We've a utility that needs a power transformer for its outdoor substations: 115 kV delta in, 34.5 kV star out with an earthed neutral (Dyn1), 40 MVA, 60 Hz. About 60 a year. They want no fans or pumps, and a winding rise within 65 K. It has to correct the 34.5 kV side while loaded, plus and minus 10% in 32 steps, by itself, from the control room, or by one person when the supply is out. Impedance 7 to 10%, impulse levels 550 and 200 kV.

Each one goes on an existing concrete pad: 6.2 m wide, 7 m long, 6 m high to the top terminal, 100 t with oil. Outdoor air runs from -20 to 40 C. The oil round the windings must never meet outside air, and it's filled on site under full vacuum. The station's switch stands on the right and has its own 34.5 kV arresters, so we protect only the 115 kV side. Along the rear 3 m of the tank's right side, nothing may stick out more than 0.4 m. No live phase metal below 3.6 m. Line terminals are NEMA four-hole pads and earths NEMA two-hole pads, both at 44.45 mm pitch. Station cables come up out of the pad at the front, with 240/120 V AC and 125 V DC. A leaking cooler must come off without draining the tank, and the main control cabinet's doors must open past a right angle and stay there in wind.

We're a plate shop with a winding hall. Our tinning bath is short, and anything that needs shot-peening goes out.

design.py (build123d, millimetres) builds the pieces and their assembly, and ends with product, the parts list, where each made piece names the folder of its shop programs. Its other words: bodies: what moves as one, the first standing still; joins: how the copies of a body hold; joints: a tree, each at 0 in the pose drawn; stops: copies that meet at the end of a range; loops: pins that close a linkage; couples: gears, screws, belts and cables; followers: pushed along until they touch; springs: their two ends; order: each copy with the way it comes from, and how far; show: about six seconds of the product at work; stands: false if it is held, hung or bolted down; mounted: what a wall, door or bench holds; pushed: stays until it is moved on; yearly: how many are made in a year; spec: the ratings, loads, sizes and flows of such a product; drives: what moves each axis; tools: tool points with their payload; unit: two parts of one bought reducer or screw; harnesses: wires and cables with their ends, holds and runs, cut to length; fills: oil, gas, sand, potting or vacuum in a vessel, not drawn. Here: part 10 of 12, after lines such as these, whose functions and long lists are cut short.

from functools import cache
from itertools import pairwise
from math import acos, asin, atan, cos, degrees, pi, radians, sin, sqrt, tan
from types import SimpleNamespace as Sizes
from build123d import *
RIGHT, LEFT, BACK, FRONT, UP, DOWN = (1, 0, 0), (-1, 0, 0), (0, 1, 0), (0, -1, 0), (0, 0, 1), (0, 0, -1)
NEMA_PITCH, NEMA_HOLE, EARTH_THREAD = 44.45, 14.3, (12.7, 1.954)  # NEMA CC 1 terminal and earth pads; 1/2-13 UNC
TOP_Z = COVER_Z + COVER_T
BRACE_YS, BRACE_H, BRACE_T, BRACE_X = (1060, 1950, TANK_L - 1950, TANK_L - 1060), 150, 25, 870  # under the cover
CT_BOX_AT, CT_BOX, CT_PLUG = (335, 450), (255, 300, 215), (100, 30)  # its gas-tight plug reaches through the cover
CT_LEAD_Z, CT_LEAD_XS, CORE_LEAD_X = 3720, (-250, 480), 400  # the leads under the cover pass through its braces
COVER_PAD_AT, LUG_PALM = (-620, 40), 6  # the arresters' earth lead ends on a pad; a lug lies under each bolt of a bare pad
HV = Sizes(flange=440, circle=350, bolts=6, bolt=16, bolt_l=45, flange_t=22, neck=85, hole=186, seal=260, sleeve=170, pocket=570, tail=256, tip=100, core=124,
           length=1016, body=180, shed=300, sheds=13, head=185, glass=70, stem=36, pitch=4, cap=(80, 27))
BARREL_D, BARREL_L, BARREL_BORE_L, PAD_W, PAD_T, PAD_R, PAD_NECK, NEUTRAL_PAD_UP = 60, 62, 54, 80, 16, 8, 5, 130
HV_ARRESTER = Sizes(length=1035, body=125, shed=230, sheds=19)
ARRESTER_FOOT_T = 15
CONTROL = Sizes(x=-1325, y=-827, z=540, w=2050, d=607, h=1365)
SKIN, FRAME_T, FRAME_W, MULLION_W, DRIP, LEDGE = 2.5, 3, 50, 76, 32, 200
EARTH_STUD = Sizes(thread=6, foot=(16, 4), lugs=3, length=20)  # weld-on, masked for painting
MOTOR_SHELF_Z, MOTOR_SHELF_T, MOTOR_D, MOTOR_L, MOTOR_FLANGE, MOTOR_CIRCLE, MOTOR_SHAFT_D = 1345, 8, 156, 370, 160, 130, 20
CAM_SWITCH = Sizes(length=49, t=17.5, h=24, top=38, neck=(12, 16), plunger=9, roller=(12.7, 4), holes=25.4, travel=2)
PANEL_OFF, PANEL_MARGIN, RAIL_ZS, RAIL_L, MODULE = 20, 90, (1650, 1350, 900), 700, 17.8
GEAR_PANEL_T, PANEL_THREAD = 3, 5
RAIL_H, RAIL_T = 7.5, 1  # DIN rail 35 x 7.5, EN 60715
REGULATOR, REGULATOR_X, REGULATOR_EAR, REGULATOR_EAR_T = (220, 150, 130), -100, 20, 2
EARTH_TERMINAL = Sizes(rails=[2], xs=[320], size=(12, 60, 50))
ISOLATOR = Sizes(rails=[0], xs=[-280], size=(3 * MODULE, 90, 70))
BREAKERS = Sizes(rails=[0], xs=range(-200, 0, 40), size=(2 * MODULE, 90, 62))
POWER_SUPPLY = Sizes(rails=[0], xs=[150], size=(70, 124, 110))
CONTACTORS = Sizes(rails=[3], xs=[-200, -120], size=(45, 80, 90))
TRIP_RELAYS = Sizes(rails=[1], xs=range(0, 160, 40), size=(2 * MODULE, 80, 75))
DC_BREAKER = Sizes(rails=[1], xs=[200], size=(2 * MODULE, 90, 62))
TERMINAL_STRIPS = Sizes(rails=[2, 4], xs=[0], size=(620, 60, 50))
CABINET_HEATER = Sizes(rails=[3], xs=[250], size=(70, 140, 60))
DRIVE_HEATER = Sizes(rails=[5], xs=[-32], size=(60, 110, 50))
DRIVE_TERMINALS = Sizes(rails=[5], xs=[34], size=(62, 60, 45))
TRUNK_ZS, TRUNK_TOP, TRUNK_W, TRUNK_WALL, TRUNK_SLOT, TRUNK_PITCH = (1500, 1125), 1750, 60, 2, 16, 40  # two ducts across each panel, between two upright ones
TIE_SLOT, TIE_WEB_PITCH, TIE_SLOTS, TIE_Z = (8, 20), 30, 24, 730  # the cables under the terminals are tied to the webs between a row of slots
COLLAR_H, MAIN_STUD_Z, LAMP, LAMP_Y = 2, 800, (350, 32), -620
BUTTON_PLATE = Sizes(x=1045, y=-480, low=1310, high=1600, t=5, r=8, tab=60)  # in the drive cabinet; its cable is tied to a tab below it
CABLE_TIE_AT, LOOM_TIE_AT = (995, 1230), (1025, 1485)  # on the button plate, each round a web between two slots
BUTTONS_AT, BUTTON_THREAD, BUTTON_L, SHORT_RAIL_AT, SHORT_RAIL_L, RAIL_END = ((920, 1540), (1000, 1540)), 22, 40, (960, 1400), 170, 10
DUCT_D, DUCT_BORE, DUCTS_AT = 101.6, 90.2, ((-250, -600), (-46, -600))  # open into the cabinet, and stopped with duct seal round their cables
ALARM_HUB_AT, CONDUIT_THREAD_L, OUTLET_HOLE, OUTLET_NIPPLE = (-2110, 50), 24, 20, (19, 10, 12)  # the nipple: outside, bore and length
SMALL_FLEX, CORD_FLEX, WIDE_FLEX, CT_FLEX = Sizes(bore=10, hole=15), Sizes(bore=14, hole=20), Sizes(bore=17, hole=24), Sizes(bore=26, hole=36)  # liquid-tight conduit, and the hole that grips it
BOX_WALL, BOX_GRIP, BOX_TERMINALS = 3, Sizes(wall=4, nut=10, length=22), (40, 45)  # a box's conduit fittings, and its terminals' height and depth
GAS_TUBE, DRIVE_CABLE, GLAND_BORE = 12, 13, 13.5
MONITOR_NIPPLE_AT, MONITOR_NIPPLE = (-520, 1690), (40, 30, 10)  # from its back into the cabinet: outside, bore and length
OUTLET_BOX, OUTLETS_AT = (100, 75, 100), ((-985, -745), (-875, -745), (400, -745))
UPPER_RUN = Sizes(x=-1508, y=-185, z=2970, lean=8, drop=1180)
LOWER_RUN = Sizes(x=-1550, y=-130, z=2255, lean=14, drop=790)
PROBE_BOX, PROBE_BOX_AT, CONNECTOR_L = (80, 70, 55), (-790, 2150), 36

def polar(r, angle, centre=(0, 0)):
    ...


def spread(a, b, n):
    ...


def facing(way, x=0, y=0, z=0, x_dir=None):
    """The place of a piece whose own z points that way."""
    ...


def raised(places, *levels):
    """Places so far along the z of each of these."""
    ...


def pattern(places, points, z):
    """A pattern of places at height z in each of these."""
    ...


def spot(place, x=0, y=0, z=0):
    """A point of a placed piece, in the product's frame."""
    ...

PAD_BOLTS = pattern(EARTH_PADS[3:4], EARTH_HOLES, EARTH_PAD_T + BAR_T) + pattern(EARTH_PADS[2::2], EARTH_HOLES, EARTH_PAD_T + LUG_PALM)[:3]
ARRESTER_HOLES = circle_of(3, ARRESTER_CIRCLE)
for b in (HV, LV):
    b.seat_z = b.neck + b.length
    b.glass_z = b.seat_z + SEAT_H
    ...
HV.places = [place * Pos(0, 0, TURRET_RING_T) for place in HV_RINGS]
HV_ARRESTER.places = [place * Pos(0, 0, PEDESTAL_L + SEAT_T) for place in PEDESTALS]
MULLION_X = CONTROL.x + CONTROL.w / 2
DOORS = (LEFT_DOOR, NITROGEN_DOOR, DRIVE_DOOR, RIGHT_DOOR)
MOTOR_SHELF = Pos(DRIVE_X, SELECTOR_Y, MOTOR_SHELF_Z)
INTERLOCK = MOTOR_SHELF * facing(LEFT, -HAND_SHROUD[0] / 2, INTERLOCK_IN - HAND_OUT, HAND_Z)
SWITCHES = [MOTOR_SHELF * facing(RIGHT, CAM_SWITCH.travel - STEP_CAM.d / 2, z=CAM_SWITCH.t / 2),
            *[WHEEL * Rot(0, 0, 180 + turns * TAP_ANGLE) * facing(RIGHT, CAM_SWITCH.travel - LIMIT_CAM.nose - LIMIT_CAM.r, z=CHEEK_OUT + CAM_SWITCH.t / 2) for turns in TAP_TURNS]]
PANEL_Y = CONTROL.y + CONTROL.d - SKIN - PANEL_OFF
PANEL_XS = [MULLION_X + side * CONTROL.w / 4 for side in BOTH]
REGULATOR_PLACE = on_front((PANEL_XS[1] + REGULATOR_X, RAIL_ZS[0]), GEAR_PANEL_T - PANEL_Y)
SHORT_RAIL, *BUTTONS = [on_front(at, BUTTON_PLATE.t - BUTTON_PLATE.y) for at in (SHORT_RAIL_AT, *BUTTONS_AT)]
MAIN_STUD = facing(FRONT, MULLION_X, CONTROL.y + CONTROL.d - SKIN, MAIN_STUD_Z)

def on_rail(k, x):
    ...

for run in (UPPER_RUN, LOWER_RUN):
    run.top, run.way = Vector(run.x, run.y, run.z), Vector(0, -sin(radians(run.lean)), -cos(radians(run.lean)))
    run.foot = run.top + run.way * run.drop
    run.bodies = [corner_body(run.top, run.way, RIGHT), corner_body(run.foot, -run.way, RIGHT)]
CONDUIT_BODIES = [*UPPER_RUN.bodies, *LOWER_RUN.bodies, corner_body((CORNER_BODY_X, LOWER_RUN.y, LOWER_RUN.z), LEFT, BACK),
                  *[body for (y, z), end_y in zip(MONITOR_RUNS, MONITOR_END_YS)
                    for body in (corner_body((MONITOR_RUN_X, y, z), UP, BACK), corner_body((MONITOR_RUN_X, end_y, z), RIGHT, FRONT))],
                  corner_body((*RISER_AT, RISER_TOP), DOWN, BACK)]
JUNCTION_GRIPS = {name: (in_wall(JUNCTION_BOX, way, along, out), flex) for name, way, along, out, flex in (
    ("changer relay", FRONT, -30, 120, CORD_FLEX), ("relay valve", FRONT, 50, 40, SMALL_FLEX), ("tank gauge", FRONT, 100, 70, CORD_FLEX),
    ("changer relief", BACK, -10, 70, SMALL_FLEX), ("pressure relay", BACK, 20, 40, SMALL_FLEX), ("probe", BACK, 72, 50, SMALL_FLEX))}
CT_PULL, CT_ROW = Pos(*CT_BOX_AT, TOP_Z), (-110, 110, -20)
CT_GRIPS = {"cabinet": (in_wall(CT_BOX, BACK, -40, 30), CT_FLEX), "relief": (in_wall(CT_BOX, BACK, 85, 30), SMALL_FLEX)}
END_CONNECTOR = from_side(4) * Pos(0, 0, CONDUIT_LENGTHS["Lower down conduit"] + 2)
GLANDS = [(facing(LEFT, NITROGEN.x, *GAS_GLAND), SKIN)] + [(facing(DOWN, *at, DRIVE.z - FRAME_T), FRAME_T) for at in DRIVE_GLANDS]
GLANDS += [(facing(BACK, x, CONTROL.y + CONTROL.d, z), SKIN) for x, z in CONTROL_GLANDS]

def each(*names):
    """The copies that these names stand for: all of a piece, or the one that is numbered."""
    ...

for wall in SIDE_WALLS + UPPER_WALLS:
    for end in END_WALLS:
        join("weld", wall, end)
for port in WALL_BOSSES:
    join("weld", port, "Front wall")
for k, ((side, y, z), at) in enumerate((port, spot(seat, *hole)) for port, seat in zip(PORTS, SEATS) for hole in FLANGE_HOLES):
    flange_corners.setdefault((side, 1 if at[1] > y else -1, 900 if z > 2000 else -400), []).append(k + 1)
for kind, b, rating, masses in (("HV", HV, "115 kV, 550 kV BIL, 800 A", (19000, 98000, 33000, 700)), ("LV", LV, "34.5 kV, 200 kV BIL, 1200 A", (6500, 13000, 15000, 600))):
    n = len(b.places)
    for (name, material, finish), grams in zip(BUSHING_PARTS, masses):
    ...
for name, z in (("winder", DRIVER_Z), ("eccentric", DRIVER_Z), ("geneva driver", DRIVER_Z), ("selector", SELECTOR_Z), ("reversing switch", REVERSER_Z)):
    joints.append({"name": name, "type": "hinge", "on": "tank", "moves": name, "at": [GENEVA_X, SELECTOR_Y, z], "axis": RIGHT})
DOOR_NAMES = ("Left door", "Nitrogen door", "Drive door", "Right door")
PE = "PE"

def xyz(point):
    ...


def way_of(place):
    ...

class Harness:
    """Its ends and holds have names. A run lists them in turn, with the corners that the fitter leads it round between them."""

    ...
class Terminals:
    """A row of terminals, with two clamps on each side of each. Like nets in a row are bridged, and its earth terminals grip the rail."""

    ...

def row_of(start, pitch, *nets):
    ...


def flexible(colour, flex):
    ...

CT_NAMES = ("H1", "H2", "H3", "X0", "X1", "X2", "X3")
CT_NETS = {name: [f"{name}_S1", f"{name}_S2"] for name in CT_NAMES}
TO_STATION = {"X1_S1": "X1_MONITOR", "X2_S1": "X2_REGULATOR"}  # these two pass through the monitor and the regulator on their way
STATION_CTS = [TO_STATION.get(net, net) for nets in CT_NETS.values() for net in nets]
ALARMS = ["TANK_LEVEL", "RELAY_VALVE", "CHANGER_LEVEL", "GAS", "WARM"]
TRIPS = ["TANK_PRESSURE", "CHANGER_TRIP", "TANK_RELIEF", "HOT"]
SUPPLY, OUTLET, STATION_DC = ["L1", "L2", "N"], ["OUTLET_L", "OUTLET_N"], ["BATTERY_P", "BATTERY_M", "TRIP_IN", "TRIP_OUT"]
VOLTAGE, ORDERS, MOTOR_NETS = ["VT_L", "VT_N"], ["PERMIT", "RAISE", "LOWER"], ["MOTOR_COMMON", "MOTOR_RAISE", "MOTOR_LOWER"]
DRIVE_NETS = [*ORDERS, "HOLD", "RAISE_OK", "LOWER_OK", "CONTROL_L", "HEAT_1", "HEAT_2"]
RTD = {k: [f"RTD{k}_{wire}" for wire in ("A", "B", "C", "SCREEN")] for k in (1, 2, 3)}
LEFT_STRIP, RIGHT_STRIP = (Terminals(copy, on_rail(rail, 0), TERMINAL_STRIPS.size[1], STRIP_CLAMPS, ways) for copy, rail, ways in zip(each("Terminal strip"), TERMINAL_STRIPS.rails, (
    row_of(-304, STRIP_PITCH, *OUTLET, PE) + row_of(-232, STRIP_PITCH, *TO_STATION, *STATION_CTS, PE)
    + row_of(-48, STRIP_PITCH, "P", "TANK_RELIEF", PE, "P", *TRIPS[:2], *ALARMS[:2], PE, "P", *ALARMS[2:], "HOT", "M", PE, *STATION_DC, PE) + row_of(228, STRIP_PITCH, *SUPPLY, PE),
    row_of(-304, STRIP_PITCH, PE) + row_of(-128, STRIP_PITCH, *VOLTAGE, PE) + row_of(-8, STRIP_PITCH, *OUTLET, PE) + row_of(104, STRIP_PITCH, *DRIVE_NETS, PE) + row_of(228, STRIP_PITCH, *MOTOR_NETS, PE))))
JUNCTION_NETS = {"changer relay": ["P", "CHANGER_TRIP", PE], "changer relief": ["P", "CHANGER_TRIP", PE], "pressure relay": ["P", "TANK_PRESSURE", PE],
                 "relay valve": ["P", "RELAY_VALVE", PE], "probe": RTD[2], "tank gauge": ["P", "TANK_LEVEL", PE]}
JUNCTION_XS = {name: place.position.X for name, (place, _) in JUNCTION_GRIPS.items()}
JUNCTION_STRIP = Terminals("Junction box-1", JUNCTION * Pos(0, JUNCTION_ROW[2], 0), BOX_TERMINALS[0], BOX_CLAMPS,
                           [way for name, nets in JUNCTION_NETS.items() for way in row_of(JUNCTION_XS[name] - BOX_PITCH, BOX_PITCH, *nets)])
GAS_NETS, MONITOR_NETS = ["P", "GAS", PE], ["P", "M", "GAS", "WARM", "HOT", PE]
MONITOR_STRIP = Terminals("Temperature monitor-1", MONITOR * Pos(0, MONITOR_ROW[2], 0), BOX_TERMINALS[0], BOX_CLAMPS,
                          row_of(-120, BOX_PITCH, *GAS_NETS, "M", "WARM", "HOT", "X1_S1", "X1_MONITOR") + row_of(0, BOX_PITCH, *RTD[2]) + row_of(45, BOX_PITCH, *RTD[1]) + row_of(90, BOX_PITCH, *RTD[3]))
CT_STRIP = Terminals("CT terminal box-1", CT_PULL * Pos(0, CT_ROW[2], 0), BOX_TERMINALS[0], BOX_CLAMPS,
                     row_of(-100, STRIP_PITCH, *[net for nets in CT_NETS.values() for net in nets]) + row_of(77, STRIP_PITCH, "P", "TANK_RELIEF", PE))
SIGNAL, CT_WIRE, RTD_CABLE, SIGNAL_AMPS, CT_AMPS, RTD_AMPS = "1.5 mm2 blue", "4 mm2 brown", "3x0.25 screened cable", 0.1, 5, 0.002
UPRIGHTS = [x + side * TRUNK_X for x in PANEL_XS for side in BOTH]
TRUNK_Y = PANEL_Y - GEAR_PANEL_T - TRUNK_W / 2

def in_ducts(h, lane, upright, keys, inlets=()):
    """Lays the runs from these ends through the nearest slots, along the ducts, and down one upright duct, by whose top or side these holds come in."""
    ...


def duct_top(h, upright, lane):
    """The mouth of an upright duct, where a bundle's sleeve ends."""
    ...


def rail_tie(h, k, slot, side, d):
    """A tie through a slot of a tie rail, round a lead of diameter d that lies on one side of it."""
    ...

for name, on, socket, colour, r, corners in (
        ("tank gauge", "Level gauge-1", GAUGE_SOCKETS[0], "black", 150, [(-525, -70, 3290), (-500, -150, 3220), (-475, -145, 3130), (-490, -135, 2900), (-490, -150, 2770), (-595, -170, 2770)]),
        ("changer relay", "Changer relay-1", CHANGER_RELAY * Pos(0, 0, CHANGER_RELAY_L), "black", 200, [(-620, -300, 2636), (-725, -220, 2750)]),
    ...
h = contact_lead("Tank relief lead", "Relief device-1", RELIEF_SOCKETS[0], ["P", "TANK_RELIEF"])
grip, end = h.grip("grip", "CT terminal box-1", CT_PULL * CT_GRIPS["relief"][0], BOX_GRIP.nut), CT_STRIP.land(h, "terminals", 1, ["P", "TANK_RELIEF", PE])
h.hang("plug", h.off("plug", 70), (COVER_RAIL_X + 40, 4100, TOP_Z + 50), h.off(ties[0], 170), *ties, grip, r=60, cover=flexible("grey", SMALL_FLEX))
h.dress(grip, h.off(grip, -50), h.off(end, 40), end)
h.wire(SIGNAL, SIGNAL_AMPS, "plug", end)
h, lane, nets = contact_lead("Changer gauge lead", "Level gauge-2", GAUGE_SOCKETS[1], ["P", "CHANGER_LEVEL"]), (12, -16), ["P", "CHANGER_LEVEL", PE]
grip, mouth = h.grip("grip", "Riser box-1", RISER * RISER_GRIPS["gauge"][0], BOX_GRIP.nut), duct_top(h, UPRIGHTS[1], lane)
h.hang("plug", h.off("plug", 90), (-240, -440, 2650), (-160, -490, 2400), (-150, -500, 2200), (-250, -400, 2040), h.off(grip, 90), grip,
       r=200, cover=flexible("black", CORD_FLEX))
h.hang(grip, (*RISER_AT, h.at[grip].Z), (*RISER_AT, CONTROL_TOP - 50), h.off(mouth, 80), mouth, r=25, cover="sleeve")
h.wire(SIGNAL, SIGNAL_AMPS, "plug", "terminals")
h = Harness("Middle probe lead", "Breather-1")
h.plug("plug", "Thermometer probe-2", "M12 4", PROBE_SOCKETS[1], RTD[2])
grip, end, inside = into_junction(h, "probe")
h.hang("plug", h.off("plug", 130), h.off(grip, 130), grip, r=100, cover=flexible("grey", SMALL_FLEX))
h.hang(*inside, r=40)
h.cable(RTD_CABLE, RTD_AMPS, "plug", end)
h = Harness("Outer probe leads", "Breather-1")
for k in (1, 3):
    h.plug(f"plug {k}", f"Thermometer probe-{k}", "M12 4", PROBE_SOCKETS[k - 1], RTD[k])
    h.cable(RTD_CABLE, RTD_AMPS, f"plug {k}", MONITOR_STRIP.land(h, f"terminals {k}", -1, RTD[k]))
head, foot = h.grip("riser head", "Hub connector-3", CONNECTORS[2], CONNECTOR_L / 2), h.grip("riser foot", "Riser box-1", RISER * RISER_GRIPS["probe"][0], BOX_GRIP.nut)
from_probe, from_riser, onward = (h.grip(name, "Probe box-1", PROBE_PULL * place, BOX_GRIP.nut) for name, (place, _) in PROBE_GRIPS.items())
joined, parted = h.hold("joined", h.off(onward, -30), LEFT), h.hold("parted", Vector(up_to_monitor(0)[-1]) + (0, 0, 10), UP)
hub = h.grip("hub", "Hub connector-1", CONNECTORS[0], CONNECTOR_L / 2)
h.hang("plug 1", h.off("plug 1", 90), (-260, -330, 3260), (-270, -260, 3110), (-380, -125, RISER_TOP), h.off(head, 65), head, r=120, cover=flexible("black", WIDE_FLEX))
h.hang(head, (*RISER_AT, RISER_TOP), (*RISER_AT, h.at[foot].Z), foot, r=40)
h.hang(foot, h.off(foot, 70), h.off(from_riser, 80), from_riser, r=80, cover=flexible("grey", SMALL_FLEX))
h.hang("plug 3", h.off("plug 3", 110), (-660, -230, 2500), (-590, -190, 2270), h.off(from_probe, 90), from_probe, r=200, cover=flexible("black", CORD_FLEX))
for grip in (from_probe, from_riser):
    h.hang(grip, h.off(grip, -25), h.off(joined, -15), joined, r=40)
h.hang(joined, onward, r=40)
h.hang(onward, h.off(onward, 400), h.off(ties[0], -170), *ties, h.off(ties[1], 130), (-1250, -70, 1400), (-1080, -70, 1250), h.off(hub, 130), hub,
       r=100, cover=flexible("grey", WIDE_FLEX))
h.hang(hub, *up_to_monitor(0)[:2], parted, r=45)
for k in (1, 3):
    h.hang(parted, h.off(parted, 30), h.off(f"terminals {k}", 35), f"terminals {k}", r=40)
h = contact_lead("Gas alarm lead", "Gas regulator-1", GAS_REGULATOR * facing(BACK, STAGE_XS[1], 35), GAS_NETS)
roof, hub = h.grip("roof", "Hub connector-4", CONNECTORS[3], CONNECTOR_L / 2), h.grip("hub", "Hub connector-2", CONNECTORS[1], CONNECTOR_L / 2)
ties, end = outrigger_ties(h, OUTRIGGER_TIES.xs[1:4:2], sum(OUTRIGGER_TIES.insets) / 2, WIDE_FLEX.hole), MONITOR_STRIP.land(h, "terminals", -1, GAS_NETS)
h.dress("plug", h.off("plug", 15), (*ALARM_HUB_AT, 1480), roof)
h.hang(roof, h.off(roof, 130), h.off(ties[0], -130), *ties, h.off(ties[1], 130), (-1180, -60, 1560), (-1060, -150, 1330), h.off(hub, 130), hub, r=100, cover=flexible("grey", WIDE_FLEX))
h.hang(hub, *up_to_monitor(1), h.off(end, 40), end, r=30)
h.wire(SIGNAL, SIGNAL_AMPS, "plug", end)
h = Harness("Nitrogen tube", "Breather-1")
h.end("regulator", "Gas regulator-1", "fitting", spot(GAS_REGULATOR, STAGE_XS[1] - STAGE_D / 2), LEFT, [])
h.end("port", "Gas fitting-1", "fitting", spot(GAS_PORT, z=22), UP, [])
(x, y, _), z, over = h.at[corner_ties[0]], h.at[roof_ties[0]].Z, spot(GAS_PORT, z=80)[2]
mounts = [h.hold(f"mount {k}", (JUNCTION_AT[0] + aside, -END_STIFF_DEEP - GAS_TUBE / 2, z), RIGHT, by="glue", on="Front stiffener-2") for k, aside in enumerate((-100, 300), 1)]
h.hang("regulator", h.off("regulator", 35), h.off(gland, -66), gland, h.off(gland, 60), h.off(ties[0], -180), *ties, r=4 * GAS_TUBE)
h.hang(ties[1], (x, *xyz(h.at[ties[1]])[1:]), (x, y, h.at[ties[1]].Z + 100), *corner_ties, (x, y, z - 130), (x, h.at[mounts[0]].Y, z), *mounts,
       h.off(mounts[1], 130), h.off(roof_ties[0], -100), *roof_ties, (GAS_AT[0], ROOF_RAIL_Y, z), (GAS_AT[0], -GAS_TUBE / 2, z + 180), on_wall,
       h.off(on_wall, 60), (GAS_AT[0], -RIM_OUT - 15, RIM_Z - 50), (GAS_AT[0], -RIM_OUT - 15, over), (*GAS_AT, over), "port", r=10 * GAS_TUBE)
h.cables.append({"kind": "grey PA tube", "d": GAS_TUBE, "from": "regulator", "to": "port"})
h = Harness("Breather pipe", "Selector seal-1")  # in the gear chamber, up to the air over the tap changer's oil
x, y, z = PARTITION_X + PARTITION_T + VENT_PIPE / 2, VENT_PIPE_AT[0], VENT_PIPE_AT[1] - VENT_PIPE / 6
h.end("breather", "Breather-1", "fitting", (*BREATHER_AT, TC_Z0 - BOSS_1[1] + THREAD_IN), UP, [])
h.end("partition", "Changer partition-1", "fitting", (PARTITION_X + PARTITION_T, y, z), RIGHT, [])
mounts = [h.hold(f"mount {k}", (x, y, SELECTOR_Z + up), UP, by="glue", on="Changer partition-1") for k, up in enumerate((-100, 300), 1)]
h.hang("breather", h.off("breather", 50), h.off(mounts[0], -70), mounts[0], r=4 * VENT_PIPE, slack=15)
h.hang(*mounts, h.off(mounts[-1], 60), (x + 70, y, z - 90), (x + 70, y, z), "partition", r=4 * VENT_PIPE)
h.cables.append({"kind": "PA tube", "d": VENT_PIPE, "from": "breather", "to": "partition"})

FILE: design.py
# The upper conduit takes the junction box's contacts to the left strip, and the middle probe to the monitor
MONITOR_WAY = [(CONTROL.x + out, *MONITOR_NIPPLE_AT) for out in (70, -60)]
h, lane = Harness("Upper conduit wiring", "Breather-1"), (-12, -16)
inlet, mouth = h.hold("inlet", UPPER_RUN.foot + (CONTROL.x + 30 - UPPER_RUN.x, 0, 0), RIGHT), duct_top(h, UPRIGHTS[0], lane)
strip = [LEFT_STRIP.land(h, "trips", 1, ["P", *TRIPS[:2]]), LEFT_STRIP.land(h, "alarms", 1, [*ALARMS[:2], PE])]
monitor, onward = MONITOR_STRIP.land(h, "monitor", 1, RTD[2]), [UPPER_RUN.top, UPPER_RUN.foot, inlet]
for name in ("changer relay", "pressure relay", "relay valve", "probe", "tank gauge"):
    nets = JUNCTION_NETS[name] if name in ("changer relay", "probe") else JUNCTION_NETS[name][1:2]
    end = JUNCTION_STRIP.land(h, name, -round(way_of(JUNCTION_GRIPS[name][0]).Y), nets, JUNCTION_XS[name])
    beyond, on_axis = h.off(end, 40), Vector(h.at[end].X, UPPER_RUN.y, UPPER_RUN.z)
    corners = [beyond, (on_axis.X, on_axis.Y - 10, beyond.Z), on_axis]
    if name == "tank gauge":
        h.dress(end, *corners, *onward)
    else:
        joined = h.hold(f"{name} joins", on_axis + (-20, 0, 0), RIGHT)
        h.hang(end, *corners[:2], joined, r=40) if name == "probe" else h.dress(end, *corners, joined)
        h.hang(joined, *onward, r=30, **{"cover": "sleeve"} if len(onward) > 1 else {})
        onward = [joined]
    for key in strip:
        h.wire(SIGNAL, SIGNAL_AMPS, end, key)
h.cable(RTD_CABLE, RTD_AMPS, "probe", monitor)
h.dress(inlet, h.off(inlet, 50), h.off(mouth, 65), mouth, cover="sleeve")
h.hang(inlet, h.off(inlet, 50), *MONITOR_WAY, h.off(monitor, 70), monitor, r=45)
in_ducts(h, lane, UPRIGHTS[0], strip, [mouth])

# The monitor's supply and contacts, and the current that it works the winding's temperature out from
h, lane = Harness("Monitor wiring", "Breather-1"), (12, 0)
monitor, mouth = MONITOR_STRIP.land(h, "monitor", 1, [*MONITOR_NETS, "X1_S1", "X1_MONITOR"]), duct_top(h, UPRIGHTS[0], lane)
strip = [LEFT_STRIP.land(h, "contacts", 1, ["GAS", *MONITOR_NETS[:2], *MONITOR_NETS[3:]]), LEFT_STRIP.land(h, "current", 1, ["X1_S1", "X1_MONITOR"])]
h.hang(monitor, h.off(monitor, 30), *MONITOR_WAY[::-1], (UPRIGHTS[0], -420, TRUNK_TOP + 40), h.off(mouth, 60), mouth, r=25, cover="sleeve")
in_ducts(h, lane, UPRIGHTS[0], strip, [mouth])
h.wire(SIGNAL, 2 * SIGNAL_AMPS, monitor, strip[0])
h.wire(CT_WIRE, CT_AMPS, monitor, strip[1])

# From the cover's box: flexible conduit across the cover and down between two radiators, then the lower conduit
h, lane = Harness("Lower conduit wiring", "Breather-1"), (-12, 12)
box = [CT_STRIP.land(h, key, 1, nets) for key, nets in (("box H", STATION_CTS[:6]), ("box X", [net for name in CT_NAMES[3:] for net in CT_NETS[name]]), ("box relief", ["P", "TANK_RELIEF", PE]))]
strip = [LEFT_STRIP.land(h, f"strip {k}", 1, nets) for k, nets in enumerate(([*TO_STATION, *CT_NETS["H1"]], STATION_CTS[2:8], ["X1_S2", "X2_S2", *CT_NETS["X3"]], ["P", "TANK_RELIEF", PE]), 1)]
grip, hub = h.grip("grip", "CT terminal box-1", CT_PULL * CT_GRIPS["cabinet"][0], BOX_GRIP.nut), h.grip("hub", "End connector-1", END_CONNECTOR, CONNECTOR_L / 2)
joined, port = h.hold("joined", h.off(grip, -50), BACK), h.hold("duct port", (UPRIGHTS[0] - TRUNK_W / 2, TRUNK_Y, TRUNK_ZS[0] + lane[1]), RIGHT)
across, down = ([rail_tie(h, k, slot, side, CT_FLEX.hole) for slot in slots] for k, side, slots in ((0, -1, (9, 5, 1)), (1, -1, (10, 5))))
(x, y, z), edge = h.at[across[0]], h.at[down[0]].X
for end in box:
    h.dress(end, h.off(end, 30), h.off(joined, -25), joined)
h.dress(joined, grip)
h.hang(grip, (h.at[grip].X, y, z), *across, (edge + 140, y, z), (edge, y, z - 650), *down, (edge, y, LOWER_RUN.z), h.off(hub, 200), hub, r=130, cover=flexible("grey", CT_FLEX))
h.hang(hub, spot(CONDUIT_BODIES[4]), LOWER_RUN.top, LOWER_RUN.foot, (CONTROL.x + 35, LOWER_RUN.foot.Y, LOWER_RUN.foot.Z), h.off(port, -25), port, r=35, cover="sleeve")
in_ducts(h, lane, UPRIGHTS[0], strip, [port])
for end in box:
    for key in strip:
        h.wire(*((SIGNAL, SIGNAL_AMPS) if end == "box relief" else (CT_WIRE, CT_AMPS)), end, key)


def unit(h, key, copy, place, high, side, marks, pitch=9):
    """The screw terminals of a unit on the panel, above (1) or below (-1). marks: the net on each."""
    xs = spread(-(len(marks) - 1) * pitch / 2, (len(marks) - 1) * pitch / 2, len(marks))
    return h.clamps(key, copy, (0, 0, side), {mark: (net, spot(place, x, side * high / 2, 20)) for x, (mark, net) in zip(xs, marks.items())})


def on_din(h, key, name, device, n, side, marks, pitch=9, aside=0):
    return unit(h, key, f"{name}-{n + 1}", on_rail(device.rails[0], device.xs[n] + aside), device.size[1], side, marks, pitch)


def on_regulator(h, key, x, marks):
    return unit(h, key, "Voltage regulator-1", REGULATOR_PLACE * Pos(x, 0, RAIL_H), REGULATOR[1], -1, marks)


# The control cabinet's panels: 6 mm2 up to the 10 A breakers, and 1.5 or more behind them. Two wires in one clamp share a twin ferrule
POWER, CONTROL_WIRE, FEED, FEED_AMPS, MOTOR_AMPS = "2.5 mm2 black", "1.5 mm2 red", "6 mm2 black", 20, 3
BRANCHES = {"motor": ["MOTOR_1", "MOTOR_2"], "heaters": ["HEAT_1", "HEAT_2"], "outlets": OUTLET, "lamp": ["LAMP_1", "LAMP_2"], "control": ["CONTROL_L", "CONTROL_N"]}
h = Harness("Breaker links", "Cabinet lamp-1")
ends = [on_din(h, "isolator", "Supply isolator", ISOLATOR, 0, 1, {2: "BUS_1", 4: "BUS_2", 6: "BUS_N"}, MODULE)]
ends += [on_din(h, name, "Circuit breaker", BREAKERS, n, 1, {1: "BUS_1", 3: "BUS_N" if name == "outlets" else "BUS_2"}, MODULE) for n, name in enumerate(BRANCHES)]
joints_above = [h.hold(f"over {end}", h.off(end, 45), RIGHT) for end in ends[1:-1]]
h.dress(ends[0], h.off(ends[0], 45), *joints_above[:1])
for end, (joined, onward) in zip(ends[1:], pairwise([*joints_above, ends[-1]])):
    h.dress(end, joined)
    h.dress(joined, *[h.off(onward, 45)] * (onward in ends), onward)
h.wire(FEED, FEED_AMPS, *ends, nets=["BUS_1"])
h.wire(FEED, FEED_AMPS, *[end for end in ends if end != "outlets"], nets=["BUS_2"])
h.wire("6 mm2 white", 10, "isolator", "outlets", nets=["BUS_N"])

h = Harness("AC loom", "Cabinet lamp-1")
on_din(h, "isolator", "Supply isolator", ISOLATOR, 0, -1, dict(zip((1, 3, 5), SUPPLY)), MODULE)
for n, (name, nets) in enumerate(BRANCHES.items()):
    on_din(h, name, "Circuit breaker", BREAKERS, n, -1, dict(zip((2, 4), nets)), MODULE)
on_din(h, "power supply", "Power supply", POWER_SUPPLY, 0, -1, dict(zip(("L", "N", PE), [*BRANCHES["lamp"], PE])), aside=-20)
for n, (order, other) in enumerate((("RAISE", "LOWER"), ("LOWER", "RAISE"))):  # each holds itself through the step switch, and locks the other out
    on_din(h, f"{order.lower()} in", "Motor contactor", CONTACTORS, n, 1, {1: "MOTOR_1", 3: "MOTOR_2", 13: "HOLD", 21: f"{other}_OK", "A2": "CONTROL_N"})
    on_din(h, f"{order.lower()} out", "Motor contactor", CONTACTORS, n, -1, {2: "MOTOR_COMMON", 4: f"MOTOR_{order}", 14: order, 22: f"{other}_COIL", "A1": f"{order}_COIL"})
on_din(h, "heater", "Cabinet heater", CABINET_HEATER, 0, -1, dict(zip(("L", "N"), BRANCHES["heaters"])))
on_regulator(h, "regulator", 60, dict(enumerate(ORDERS, 7)))
for strip, key, nets in ((LEFT_STRIP, "supply", [*SUPPLY, PE]), (LEFT_STRIP, "left outlets", OUTLET), (RIGHT_STRIP, "right outlet", OUTLET), (RIGHT_STRIP, "motor terminals", MOTOR_NETS),
                         (RIGHT_STRIP, "orders", DRIVE_NETS[:4]), (RIGHT_STRIP, "drive terminals", DRIVE_NETS[4:])):
    strip.land(h, key, 1, nets)
in_ducts(h, (12, 14), UPRIGHTS[1], list(h.ends))
h.wire(FEED, FEED_AMPS, "supply", "isolator", nets=SUPPLY[:2])
h.wire("6 mm2 white", 10, "supply", "isolator", nets=SUPPLY[2:])
h.wire(POWER, MOTOR_AMPS, "motor", "raise in", "lower in", nets=BRANCHES["motor"])
h.wire(POWER, MOTOR_AMPS, "raise out", "lower out", "motor terminals", nets=["MOTOR_COMMON", "MOTOR_LOWER"])
h.wire(POWER, MOTOR_AMPS, "raise out", "motor terminals", nets=["MOTOR_RAISE"])
h.wire(POWER, 10, "outlets", "left outlets", "right outlet", nets=OUTLET[:1])
h.wire("2.5 mm2 white", 10, "outlets", "left outlets", "right outlet", nets=OUTLET[1:])
h.wire("1.5 mm2 black", 1, "heaters", "drive terminals")
h.wire("1.5 mm2 black silicone", 1, "drive terminals", "heater")
h.wire("1.5 mm2 black", 0.5, "lamp", "power supply", "supply")
for way in (("control", "drive terminals"), ("regulator", "orders"), ("orders", "raise out"), ("orders", "lower out"), ("drive terminals", "raise in"), ("drive terminals", "lower in")):
    h.wire(CONTROL_WIRE, 0.1, *way)
h.wire(CONTROL_WIRE, 0.1, "control", "raise in", "lower in", nets=["CONTROL_N"])
h.wire(CONTROL_WIRE, 0.1, "orders", "raise in", "lower in", nets=["HOLD"])
h.wire(CONTROL_WIRE, 0.1, "raise out", "lower out", nets=["RAISE_COIL", "LOWER_COIL"])

h = Harness("DC and measuring loom", "Cabinet lamp-1")
on_din(h, "breaker in", "DC breaker", DC_BREAKER, 0, -1, dict(zip((1, 3), STATION_DC)), MODULE)
on_din(h, "breaker out", "DC breaker", DC_BREAKER, 0, 1, {2: "P", 4: "M"}, MODULE)
commons = [on_din(h, f"relay {n + 1} in", "Trip relay", TRIP_RELAYS, n, 1, {"A2": "M", 11: "TRIP_IN"}, MODULE) for n in range(len(TRIPS))]
coils = [on_din(h, f"relay {n + 1} out", "Trip relay", TRIP_RELAYS, n, -1, {"A1": net, 14: "TRIP_OUT"}, MODULE) for n, net in enumerate(TRIPS)]
on_din(h, "24 V", "Power supply", POWER_SUPPLY, 0, -1, {"plus": "+24V", "minus": "0V"}, aside=20)
for key, x, marks in (("regulator supply", -60, {1: "+24V", 2: "0V"}), ("regulator voltage", -20, dict(enumerate(VOLTAGE, 3))), ("regulator current", 20, {5: "X2_S1", 6: "X2_REGULATOR"})):
    on_regulator(h, key, x, marks)
for strip, key, nets in ((LEFT_STRIP, "trips", ["TANK_RELIEF", "P", *TRIPS[:2]]), (LEFT_STRIP, "hot", ["HOT", "M"]), (LEFT_STRIP, "battery", STATION_DC),
                         (LEFT_STRIP, "current", ["X2_S1", "X2_REGULATOR"]), (RIGHT_STRIP, "voltage", VOLTAGE)):
    strip.land(h, key, 1, nets)
in_ducts(h, (-12, -2), UPRIGHTS[1], list(h.ends))
h.wire("2.5 mm2 blue", 5, "battery", "breaker in")
h.wire("2.5 mm2 blue", 5, "battery", *commons[::-1], nets=["TRIP_IN"])
h.wire("2.5 mm2 blue", 5, "battery", *coils[::-1], nets=["TRIP_OUT"])
h.wire(SIGNAL, SIGNAL_AMPS, "breaker out", *commons[::-1], nets=["M"])
for key in ("trips", "hot"):
    for end in ("breaker out", *coils):
        h.wire(SIGNAL, 5 * SIGNAL_AMPS, key, end)
h.wire(SIGNAL, 0.5, "24 V", "regulator supply")
h.wire("1.5 mm2 brown", 0.1, "voltage", "regulator voltage")
h.wire(CT_WIRE, CT_AMPS, "current", "regulator current")

h, lane = Harness("Lamp lead", "Cabinet lamp-1"), (0, 0)
breaker, mouth = on_din(h, "power supply", "Power supply", POWER_SUPPLY, 0, -1, dict(zip(("L", "N"), BRANCHES["lamp"])), aside=-24.5), duct_top(h, UPRIGHTS[1], lane)
(x, z), roof = (MULLION_X - LAMP[0] / 2, CONTROL.z + CONTROL.h - 0.7 * LAMP[1]), CONTROL.z + CONTROL.h - 4
h.end("lamp", "Cabinet lamp-1", "lead", (x, LAMP_Y, z), LEFT, BRANCHES["lamp"])
mounts = [h.hold(f"mount {k}", (x - 60, y, roof), BACK, by="glue", on="Control roof-1") for k, y in enumerate((LAMP_Y + 70, TRUNK_Y - 70), 1)]
h.dress("lamp", h.off("lamp", 60), h.off(mounts[0], -30), *mounts, h.off(mounts[1], 50), h.off(mouth, 70), mouth, cover="sleeve")
in_ducts(h, lane, UPRIGHTS[1], [breaker], [mouth])
h.wire("1.5 mm2 black", 0.1, "lamp", breaker)


# Each strip's rail is bonded to the cabinet's main stud, and each door to its cabinet by a loop that rises behind the frame
STUD_FACE, BOND = Pos(0, 0, EARTH_STUD.foot[1]), "6 mm2 flex"
for name, side, size in (("Left", -1, "16 mm2"), ("Right", 1, "6 mm2")):
    h = Harness(f"{name} rail bond", "Cabinet lamp-1")
    stud, place = h.lug("stud", each("Earth stud")[-1], EARTH_STUD.thread, MAIN_STUD * STUD_FACE, (side, 0, 0), PE, size), on_rail(EARTH_TERMINAL.rails[0], EARTH_TERMINAL.xs[0])
    end = RIGHT_STRIP.land(h, "rail", -1, [PE], -TERMINAL_STRIPS.size[0]) if side > 0 else h.end("rail", "Earth terminal-1", "ferrule", spot(place, 0, -EARTH_TERMINAL.size[1] / 2, 20), DOWN, [PE])
    h.dress(stud, h.off(stud, 15), (MULLION_X + side * 85, h.at[end].Y, MAIN_STUD_Z), (*xyz(h.at[end])[:2], MAIN_STUD_Z), end)
    h.wire(size, None, stud, end)
for k, (d, name) in enumerate(zip(DOORS, DOOR_NAMES)):
    h = Harness(f"{name} bond", "Cabinet lamp-1")
    on_door, on_wall = (h.lug(key, f"Earth stud-{k + 1 + n * len(DOORS)}", EARTH_STUD.thread, d.studs[n] * STUD_FACE, UP, PE, BOND) for n, key in enumerate(("door", "wall")))
    h.hang(on_door, h.off(on_door, 50), h.off(on_door, 190) + (0, 90, 0), h.off(on_wall, 170) + (-60 * d.hinged, 0, 0), h.off(on_wall, 50), on_wall, r=60)
    h.wire(BOND, None, on_door, on_wall)


def up_the_panel(h, strip, nets, d, aside=0):
    """A cable's tie on a panel, and its way from there to the lower clamps of a strip."""
    end, middle = strip.land(h, "strip", -1, nets), PANEL_XS[strip is RIGHT_STRIP]
    x = middle + TIE_WEB_PITCH * (round((h.at[end].X - middle) / TIE_WEB_PITCH) + aside)
    tie = h.hold("tie", (x, PANEL_Y - GEAR_PANEL_T - d / 2, TIE_Z), UP, tie=each("Gear panel")[strip is RIGHT_STRIP])
    return tie, h.off(tie, 40), h.off(end, 40), end


# The station's cables come up through the two ducts, and run a little above the floor on their way to the strips
for name, k, angle, kind, d, amps, nets in (
        ("AC", 0, 0, "4x6 cable", 14, FEED_AMPS, [*SUPPLY, PE]), ("DC", 0, 120, "12x2.5 cable", 16, 5, [*ALARMS, *STATION_DC, PE]), ("CT", 0, 240, "16x4 cable", 22, CT_AMPS, [*STATION_CTS, PE]),
        ("VT", 1, 180, "3x2.5 cable", 10, 0.1, [*VOLTAGE, PE]), ("remote", 1, 0, "4x1.5 cable", 10, 0.1, [*ORDERS, PE])):
    h, at = Harness(f"Station {name} cable", "Cabinet lamp-1"), polar(DUCT_BORE / 4, angle, DUCTS_AT[k])
    tie, *rest = up_the_panel(h, (LEFT_STRIP, RIGHT_STRIP)[k], nets, d, -(name == "remote"))
    (x, y, _), z = h.at[tie], CONTROL.z + 4 * d + angle / 8
    h.goes_on("station", (*at, -10), UP, nets)
    h.hang("station", (*at, z), (x, at[1] + 100, z), (x, y, z), tie, *rest, r=4 * d)
    h.cable(kind, amps, "station", "strip", d=d)
for k, (at, strip) in enumerate(zip(OUTLETS_AT, (LEFT_STRIP, LEFT_STRIP, RIGHT_STRIP))):
    h = Harness(f"Outlet {k + 1} lead", "Cabinet lamp-1")
    h.end("outlet", f"Outlet box-{k + 1}", "lead", (*at, CONTROL.z - FRAME_T + OUTLET_NIPPLE[2]), UP, [*OUTLET, PE])
    tie, *rest = up_the_panel(h, strip, [*OUTLET, PE], 9, k == 1)
    (x, y, _), z = h.at[tie], CONTROL.z + 10
    h.hang("outlet", h.off("outlet", 45), (at[0], at[1] + 130, z), (x, y - 130, z), (x, y, z), tie, *rest, r=40)
    h.cable("3x2.5 cable", 10, "outlet", "strip")

# The motor drive: two outdoor cables hang under its cabinet, between glands
DRIVE_WAYS = ["HEAT_1", "HEAT_2", "CONTROL_L", "STOP", "PERMIT", "PERMIT", "HOLD", "RAISE", "LOWER", "RAISE_OK", "LOWER_OK", PE]
DRIVE_STRIP = Terminals("Drive terminals-1", on_rail(DRIVE_TERMINALS.rails[0], DRIVE_TERMINALS.xs[0]), DRIVE_TERMINALS.size[1], (12, 25), row_of(-27.5, 5, *DRIVE_WAYS))
PLATE_FACE = BUTTON_PLATE.y - BUTTON_PLATE.t
for k, (name, kind, amps, nets) in enumerate((("Drive control", "12x1.5 outdoor cable", 0.5, [*DRIVE_NETS, PE]), ("Motor", "4x2.5 outdoor cable", MOTOR_AMPS, [*MOTOR_NETS, PE]))):
    h = Harness(f"{name} cable", "Cabinet lamp-1")
    floor, back = (h.grip(key, f"Cable gland-{n + 1}", GLANDS[n][0], 16) for key, n in (("drive gland", 1 + k), ("control gland", 3 + k)))
    tie, *rest = up_the_panel(h, RIGHT_STRIP, nets, DRIVE_CABLE)
    (x, y, _), level = h.at[floor], h.at[back].Z
    if k:
        h.plug("drive", "Gear motor-1", "M17 4", MOTOR_SHELF * facing(RIGHT, 45, -MOTOR_D / 2 - 22, -MOTOR_SHELF_T - 190), nets)
        h.hang("drive", (x, *xyz(h.at["drive"])[1:]), h.off(floor, -100), floor, r=70)
    else:
        held = h.hold("plate tie", (CABLE_TIE_AT[0], PLATE_FACE - DRIVE_CABLE / 2, CABLE_TIE_AT[1]), UP, tie="Button plate-1")
        DRIVE_STRIP.land(h, "drive", -1, nets)
        h.hang("drive", h.off("drive", 40), h.off(held, 40), held, h.off(held, -110), (1110, y - 50, 990), h.off(floor, -130), floor, r=90)
    h.hang(floor, (x, y, 720 + 25 * k), (x - 200, -70, 720 + 25 * k), h.off(back, 130), back, r=90)
    h.hang(back, h.off(back, -160), (h.at[tie].X + 90, -380, CONTROL.z + 70), h.off(tie, -120), tie, *rest, r=60)
    h.cable(kind, amps, "drive", "strip", d=DRIVE_CABLE)

# In the drive cabinet one loom goes round the edge of the button plate, in a sleeve
h = Harness("Drive loom", "Cabinet lamp-1")
strip = [DRIVE_STRIP.land(h, key, 1, nets, near) for key, nets, near in (("strip 1", DRIVE_WAYS[2:5], -8), ("strip 2", DRIVE_WAYS[5:-1], 0))]
tie = h.hold("tie", (LOOM_TIE_AT[0], PLATE_FACE - 8, LOOM_TIE_AT[1]), RIGHT, tie="Button plate-1")
x, y, z = BUTTON_PLATE.x + 20, BUTTON_PLATE.y + 60, LOOM_TIE_AT[1]
joined, parted = h.hold("joined", h.off(tie, -25), RIGHT), h.hold("parted", (x, y, z), BACK)
buttons, shelf, limits = h.hold("buttons", (BUTTONS_AT[1][0], y + 10, z), LEFT), h.hold("shelf", (x - 20, y, 1420), UP), h.hold("limits", (x + 45, y - 10, z), RIGHT)
for key, copy, place, nets in (("step switch", "Step switch-1", BUTTONS[0], dict(zip((13, 14, 24), ORDERS))), ("stop button", "Stop button-1", BUTTONS[1], {11: "CONTROL_L", 12: "STOP"})):
    h.end(key, copy, "ferrule", spot(place, z=-BUTTON_L), BACK, nets, pitch=7, row=RIGHT)
    h.dress(key, (h.at[key].X, y + 10, h.at[key].Z), *[(h.at[key].X, y + 10, z)] * (key == "step switch"), buttons)
for n, (key, nets, onward) in enumerate((("cam", ["PERMIT", "HOLD"], shelf), ("lower limit", ["LOWER", "LOWER_OK"], limits), ("raise limit", ["RAISE", "RAISE_OK"], limits))):
    place = SWITCHES[n] * facing(DOWN, z=-CAM_SWITCH.top - CAM_SWITCH.h)
    h.end(key, f"Cam switch-{n + 1}", "ferrule", spot(place), way_of(place), {"COM": nets[0], "NC" if n else "NO": nets[1]}, pitch=20, row=xyz(Plane(place).x_dir))
    h.dress(key, h.off(key, 15), *[(x - 30, h.at[key].Y - 30, 1400)] * (n == 0), onward)
h.end("interlock", "Crank interlock-1", "lead", spot(INTERLOCK, z=45), LEFT, ["STOP", "PERMIT"])
h.dress("interlock", h.off("interlock", 30), shelf)
for end in strip:
    h.dress(end, h.off(end, 25), h.off(joined, -25), joined)
h.dress(joined, tie)
h.dress(tie, (x, PLATE_FACE - 8, z), parted, cover="sleeve")
for onward in (buttons, shelf, limits):
    h.dress(parted, onward)
for end, keys in zip(strip, (("stop button", "interlock"), ("step switch", "cam", "lower limit", "raise limit"))):
    for key in keys:
        h.wire(CONTROL_WIRE, 0.1, end, key)

h = Harness("Drive heater lead", "Cabinet lamp-1")
heater, end = on_din(h, "heater", "Drive heater", DRIVE_HEATER, 0, -1, dict(zip(("L", "N"), BRANCHES["heaters"]))), DRIVE_STRIP.land(h, "strip", -1, BRANCHES["heaters"])
h.dress(heater, h.off(heater, 25), h.off(end, 50), end)
h.wire("1.5 mm2 black silicone", 0.3, heater, end)

# Each arrester has a jumper to its bushing. Their feet are linked, and earthed to the cover: the tank takes the surge down, as in IEEE C57.12.10
ARRESTER_BOLTS, ARRESTER_WIRE, NEUTRAL_WIRE, SURGE = pattern(HV_ARRESTER.places, ARRESTER_HOLES, ARRESTER_FOOT_T), "70 mm2 grey", "120 mm2 brown", "ARRESTER_EARTH"
PAD_FACES = raised(PAD_BOLTS, -LUG_PALM)
for k, (bushing, place) in enumerate(zip(HV.places, HV_ARRESTER.places)):
    h, side = Harness(f"Arrester {k + 1} jumper", "Pad bolt-5"), 1 if k else -1
    start, hole = Vector(spot(place, z=HV_ARRESTER.length + 45)), bushing * facing((side, 0, 0), side * PAD_T / 2, NEMA_PITCH / 2, HV.pad_z - NEMA_PITCH / 2)
    h.end("arrester", f"HV arrester-{k + 1}", "screw", start + (10, 0, 0), RIGHT, [CT_NAMES[k]])
    pad = h.lug("bushing", f"HV terminal-{k + 1}", 12, hole, Plane(bushing).y_dir, CT_NAMES[k], ARRESTER_WIRE)
    h.hang("arrester", h.off("arrester", 80), (start + h.at[pad]) / 2 - (0, 0, 120), h.off(pad, 60) - (70, 0, 0), h.off(pad, 60), pad, r=900)
    h.wire(ARRESTER_WIRE, None, "arrester", pad)
for k in (1, 2):
    h = Harness(f"Arrester {k + 1} earth link", "Pad bolt-5")
    front, rear = (h.lug(key, f"HV arrester-{n + 1}", 12, ARRESTER_BOLTS[3 * n + bolt], (-0.3, way, 0), SURGE, ARRESTER_WIRE) for key, n, bolt, way in (("front", k - 1, 1, 1), ("rear", k, 2, -1)))
    h.hang(front, h.off(front, 80), (h.at[front] + h.at[rear]) / 2 - (30, 0, 220), h.off(rear, 80), rear, r=2500)
    h.wire(ARRESTER_WIRE, None, front, rear)
h = Harness("Arrester earth lead", "Pad bolt-5")
foot, pad = h.lug("foot", "HV arrester-1", 12, ARRESTER_BOLTS[0], (1, -0.2, 0), SURGE, ARRESTER_WIRE), h.lug("pad", "Earth pad-5", 12, PAD_FACES[4], LEFT, SURGE, ARRESTER_WIRE)
h.hang(foot, h.off(foot, 220), h.off(pad, 120), pad, r=400)
h.wire(ARRESTER_WIRE, None, foot, pad)

# The neutral bar's foot is linked to another earth pad, from which a tail goes to the station's grid
h = Harness("Neutral earth link", "Pad bolt-4")
bar, pad = h.lug("bar", "Neutral foot bar-1", 12, PAD_BOLTS[1], DOWN, "X0", NEUTRAL_WIRE), h.lug("pad", "Earth pad-3", 12, PAD_FACES[2], (1, 0, -0.3), "X0", NEUTRAL_WIRE)
h.dress(bar, h.off(bar, 140), h.off(pad, 70), pad)
h.wire(NEUTRAL_WIRE, None, bar, pad)
h = Harness("Neutral earth tail", "Pad bolt-4")
pad = h.lug("pad", "Earth pad-3", 12, PAD_FACES[3], LEFT, "X0", NEUTRAL_WIRE)
h.goes_on("grid", (430, -900, 9), BACK, ["X0"])
h.hang(pad, h.off(pad, 70), (470, -130, 70), (600, -200, 9), (470, -420, 9), h.off("grid", 150), "grid", r=120)
h.wire(NEUTRAL_WIRE, None, pad, "grid")

# Under the cover the current transformers' leads and the core's earth lead run in PTFE conduit through the braces, to the plug of the terminal box
PLUG_Z, UNDER_COVER, CT_LEAD_ANGLE = TOP_Z - CT_PLUG[1], flexible("white", CORD_FLEX), 35


def through_brace(h, k, x):
    return h.hold(f"brace {k + 1}", (x, BRACE_YS[k], CT_LEAD_Z), BACK, by=f"Cover brace-{k + 1}")
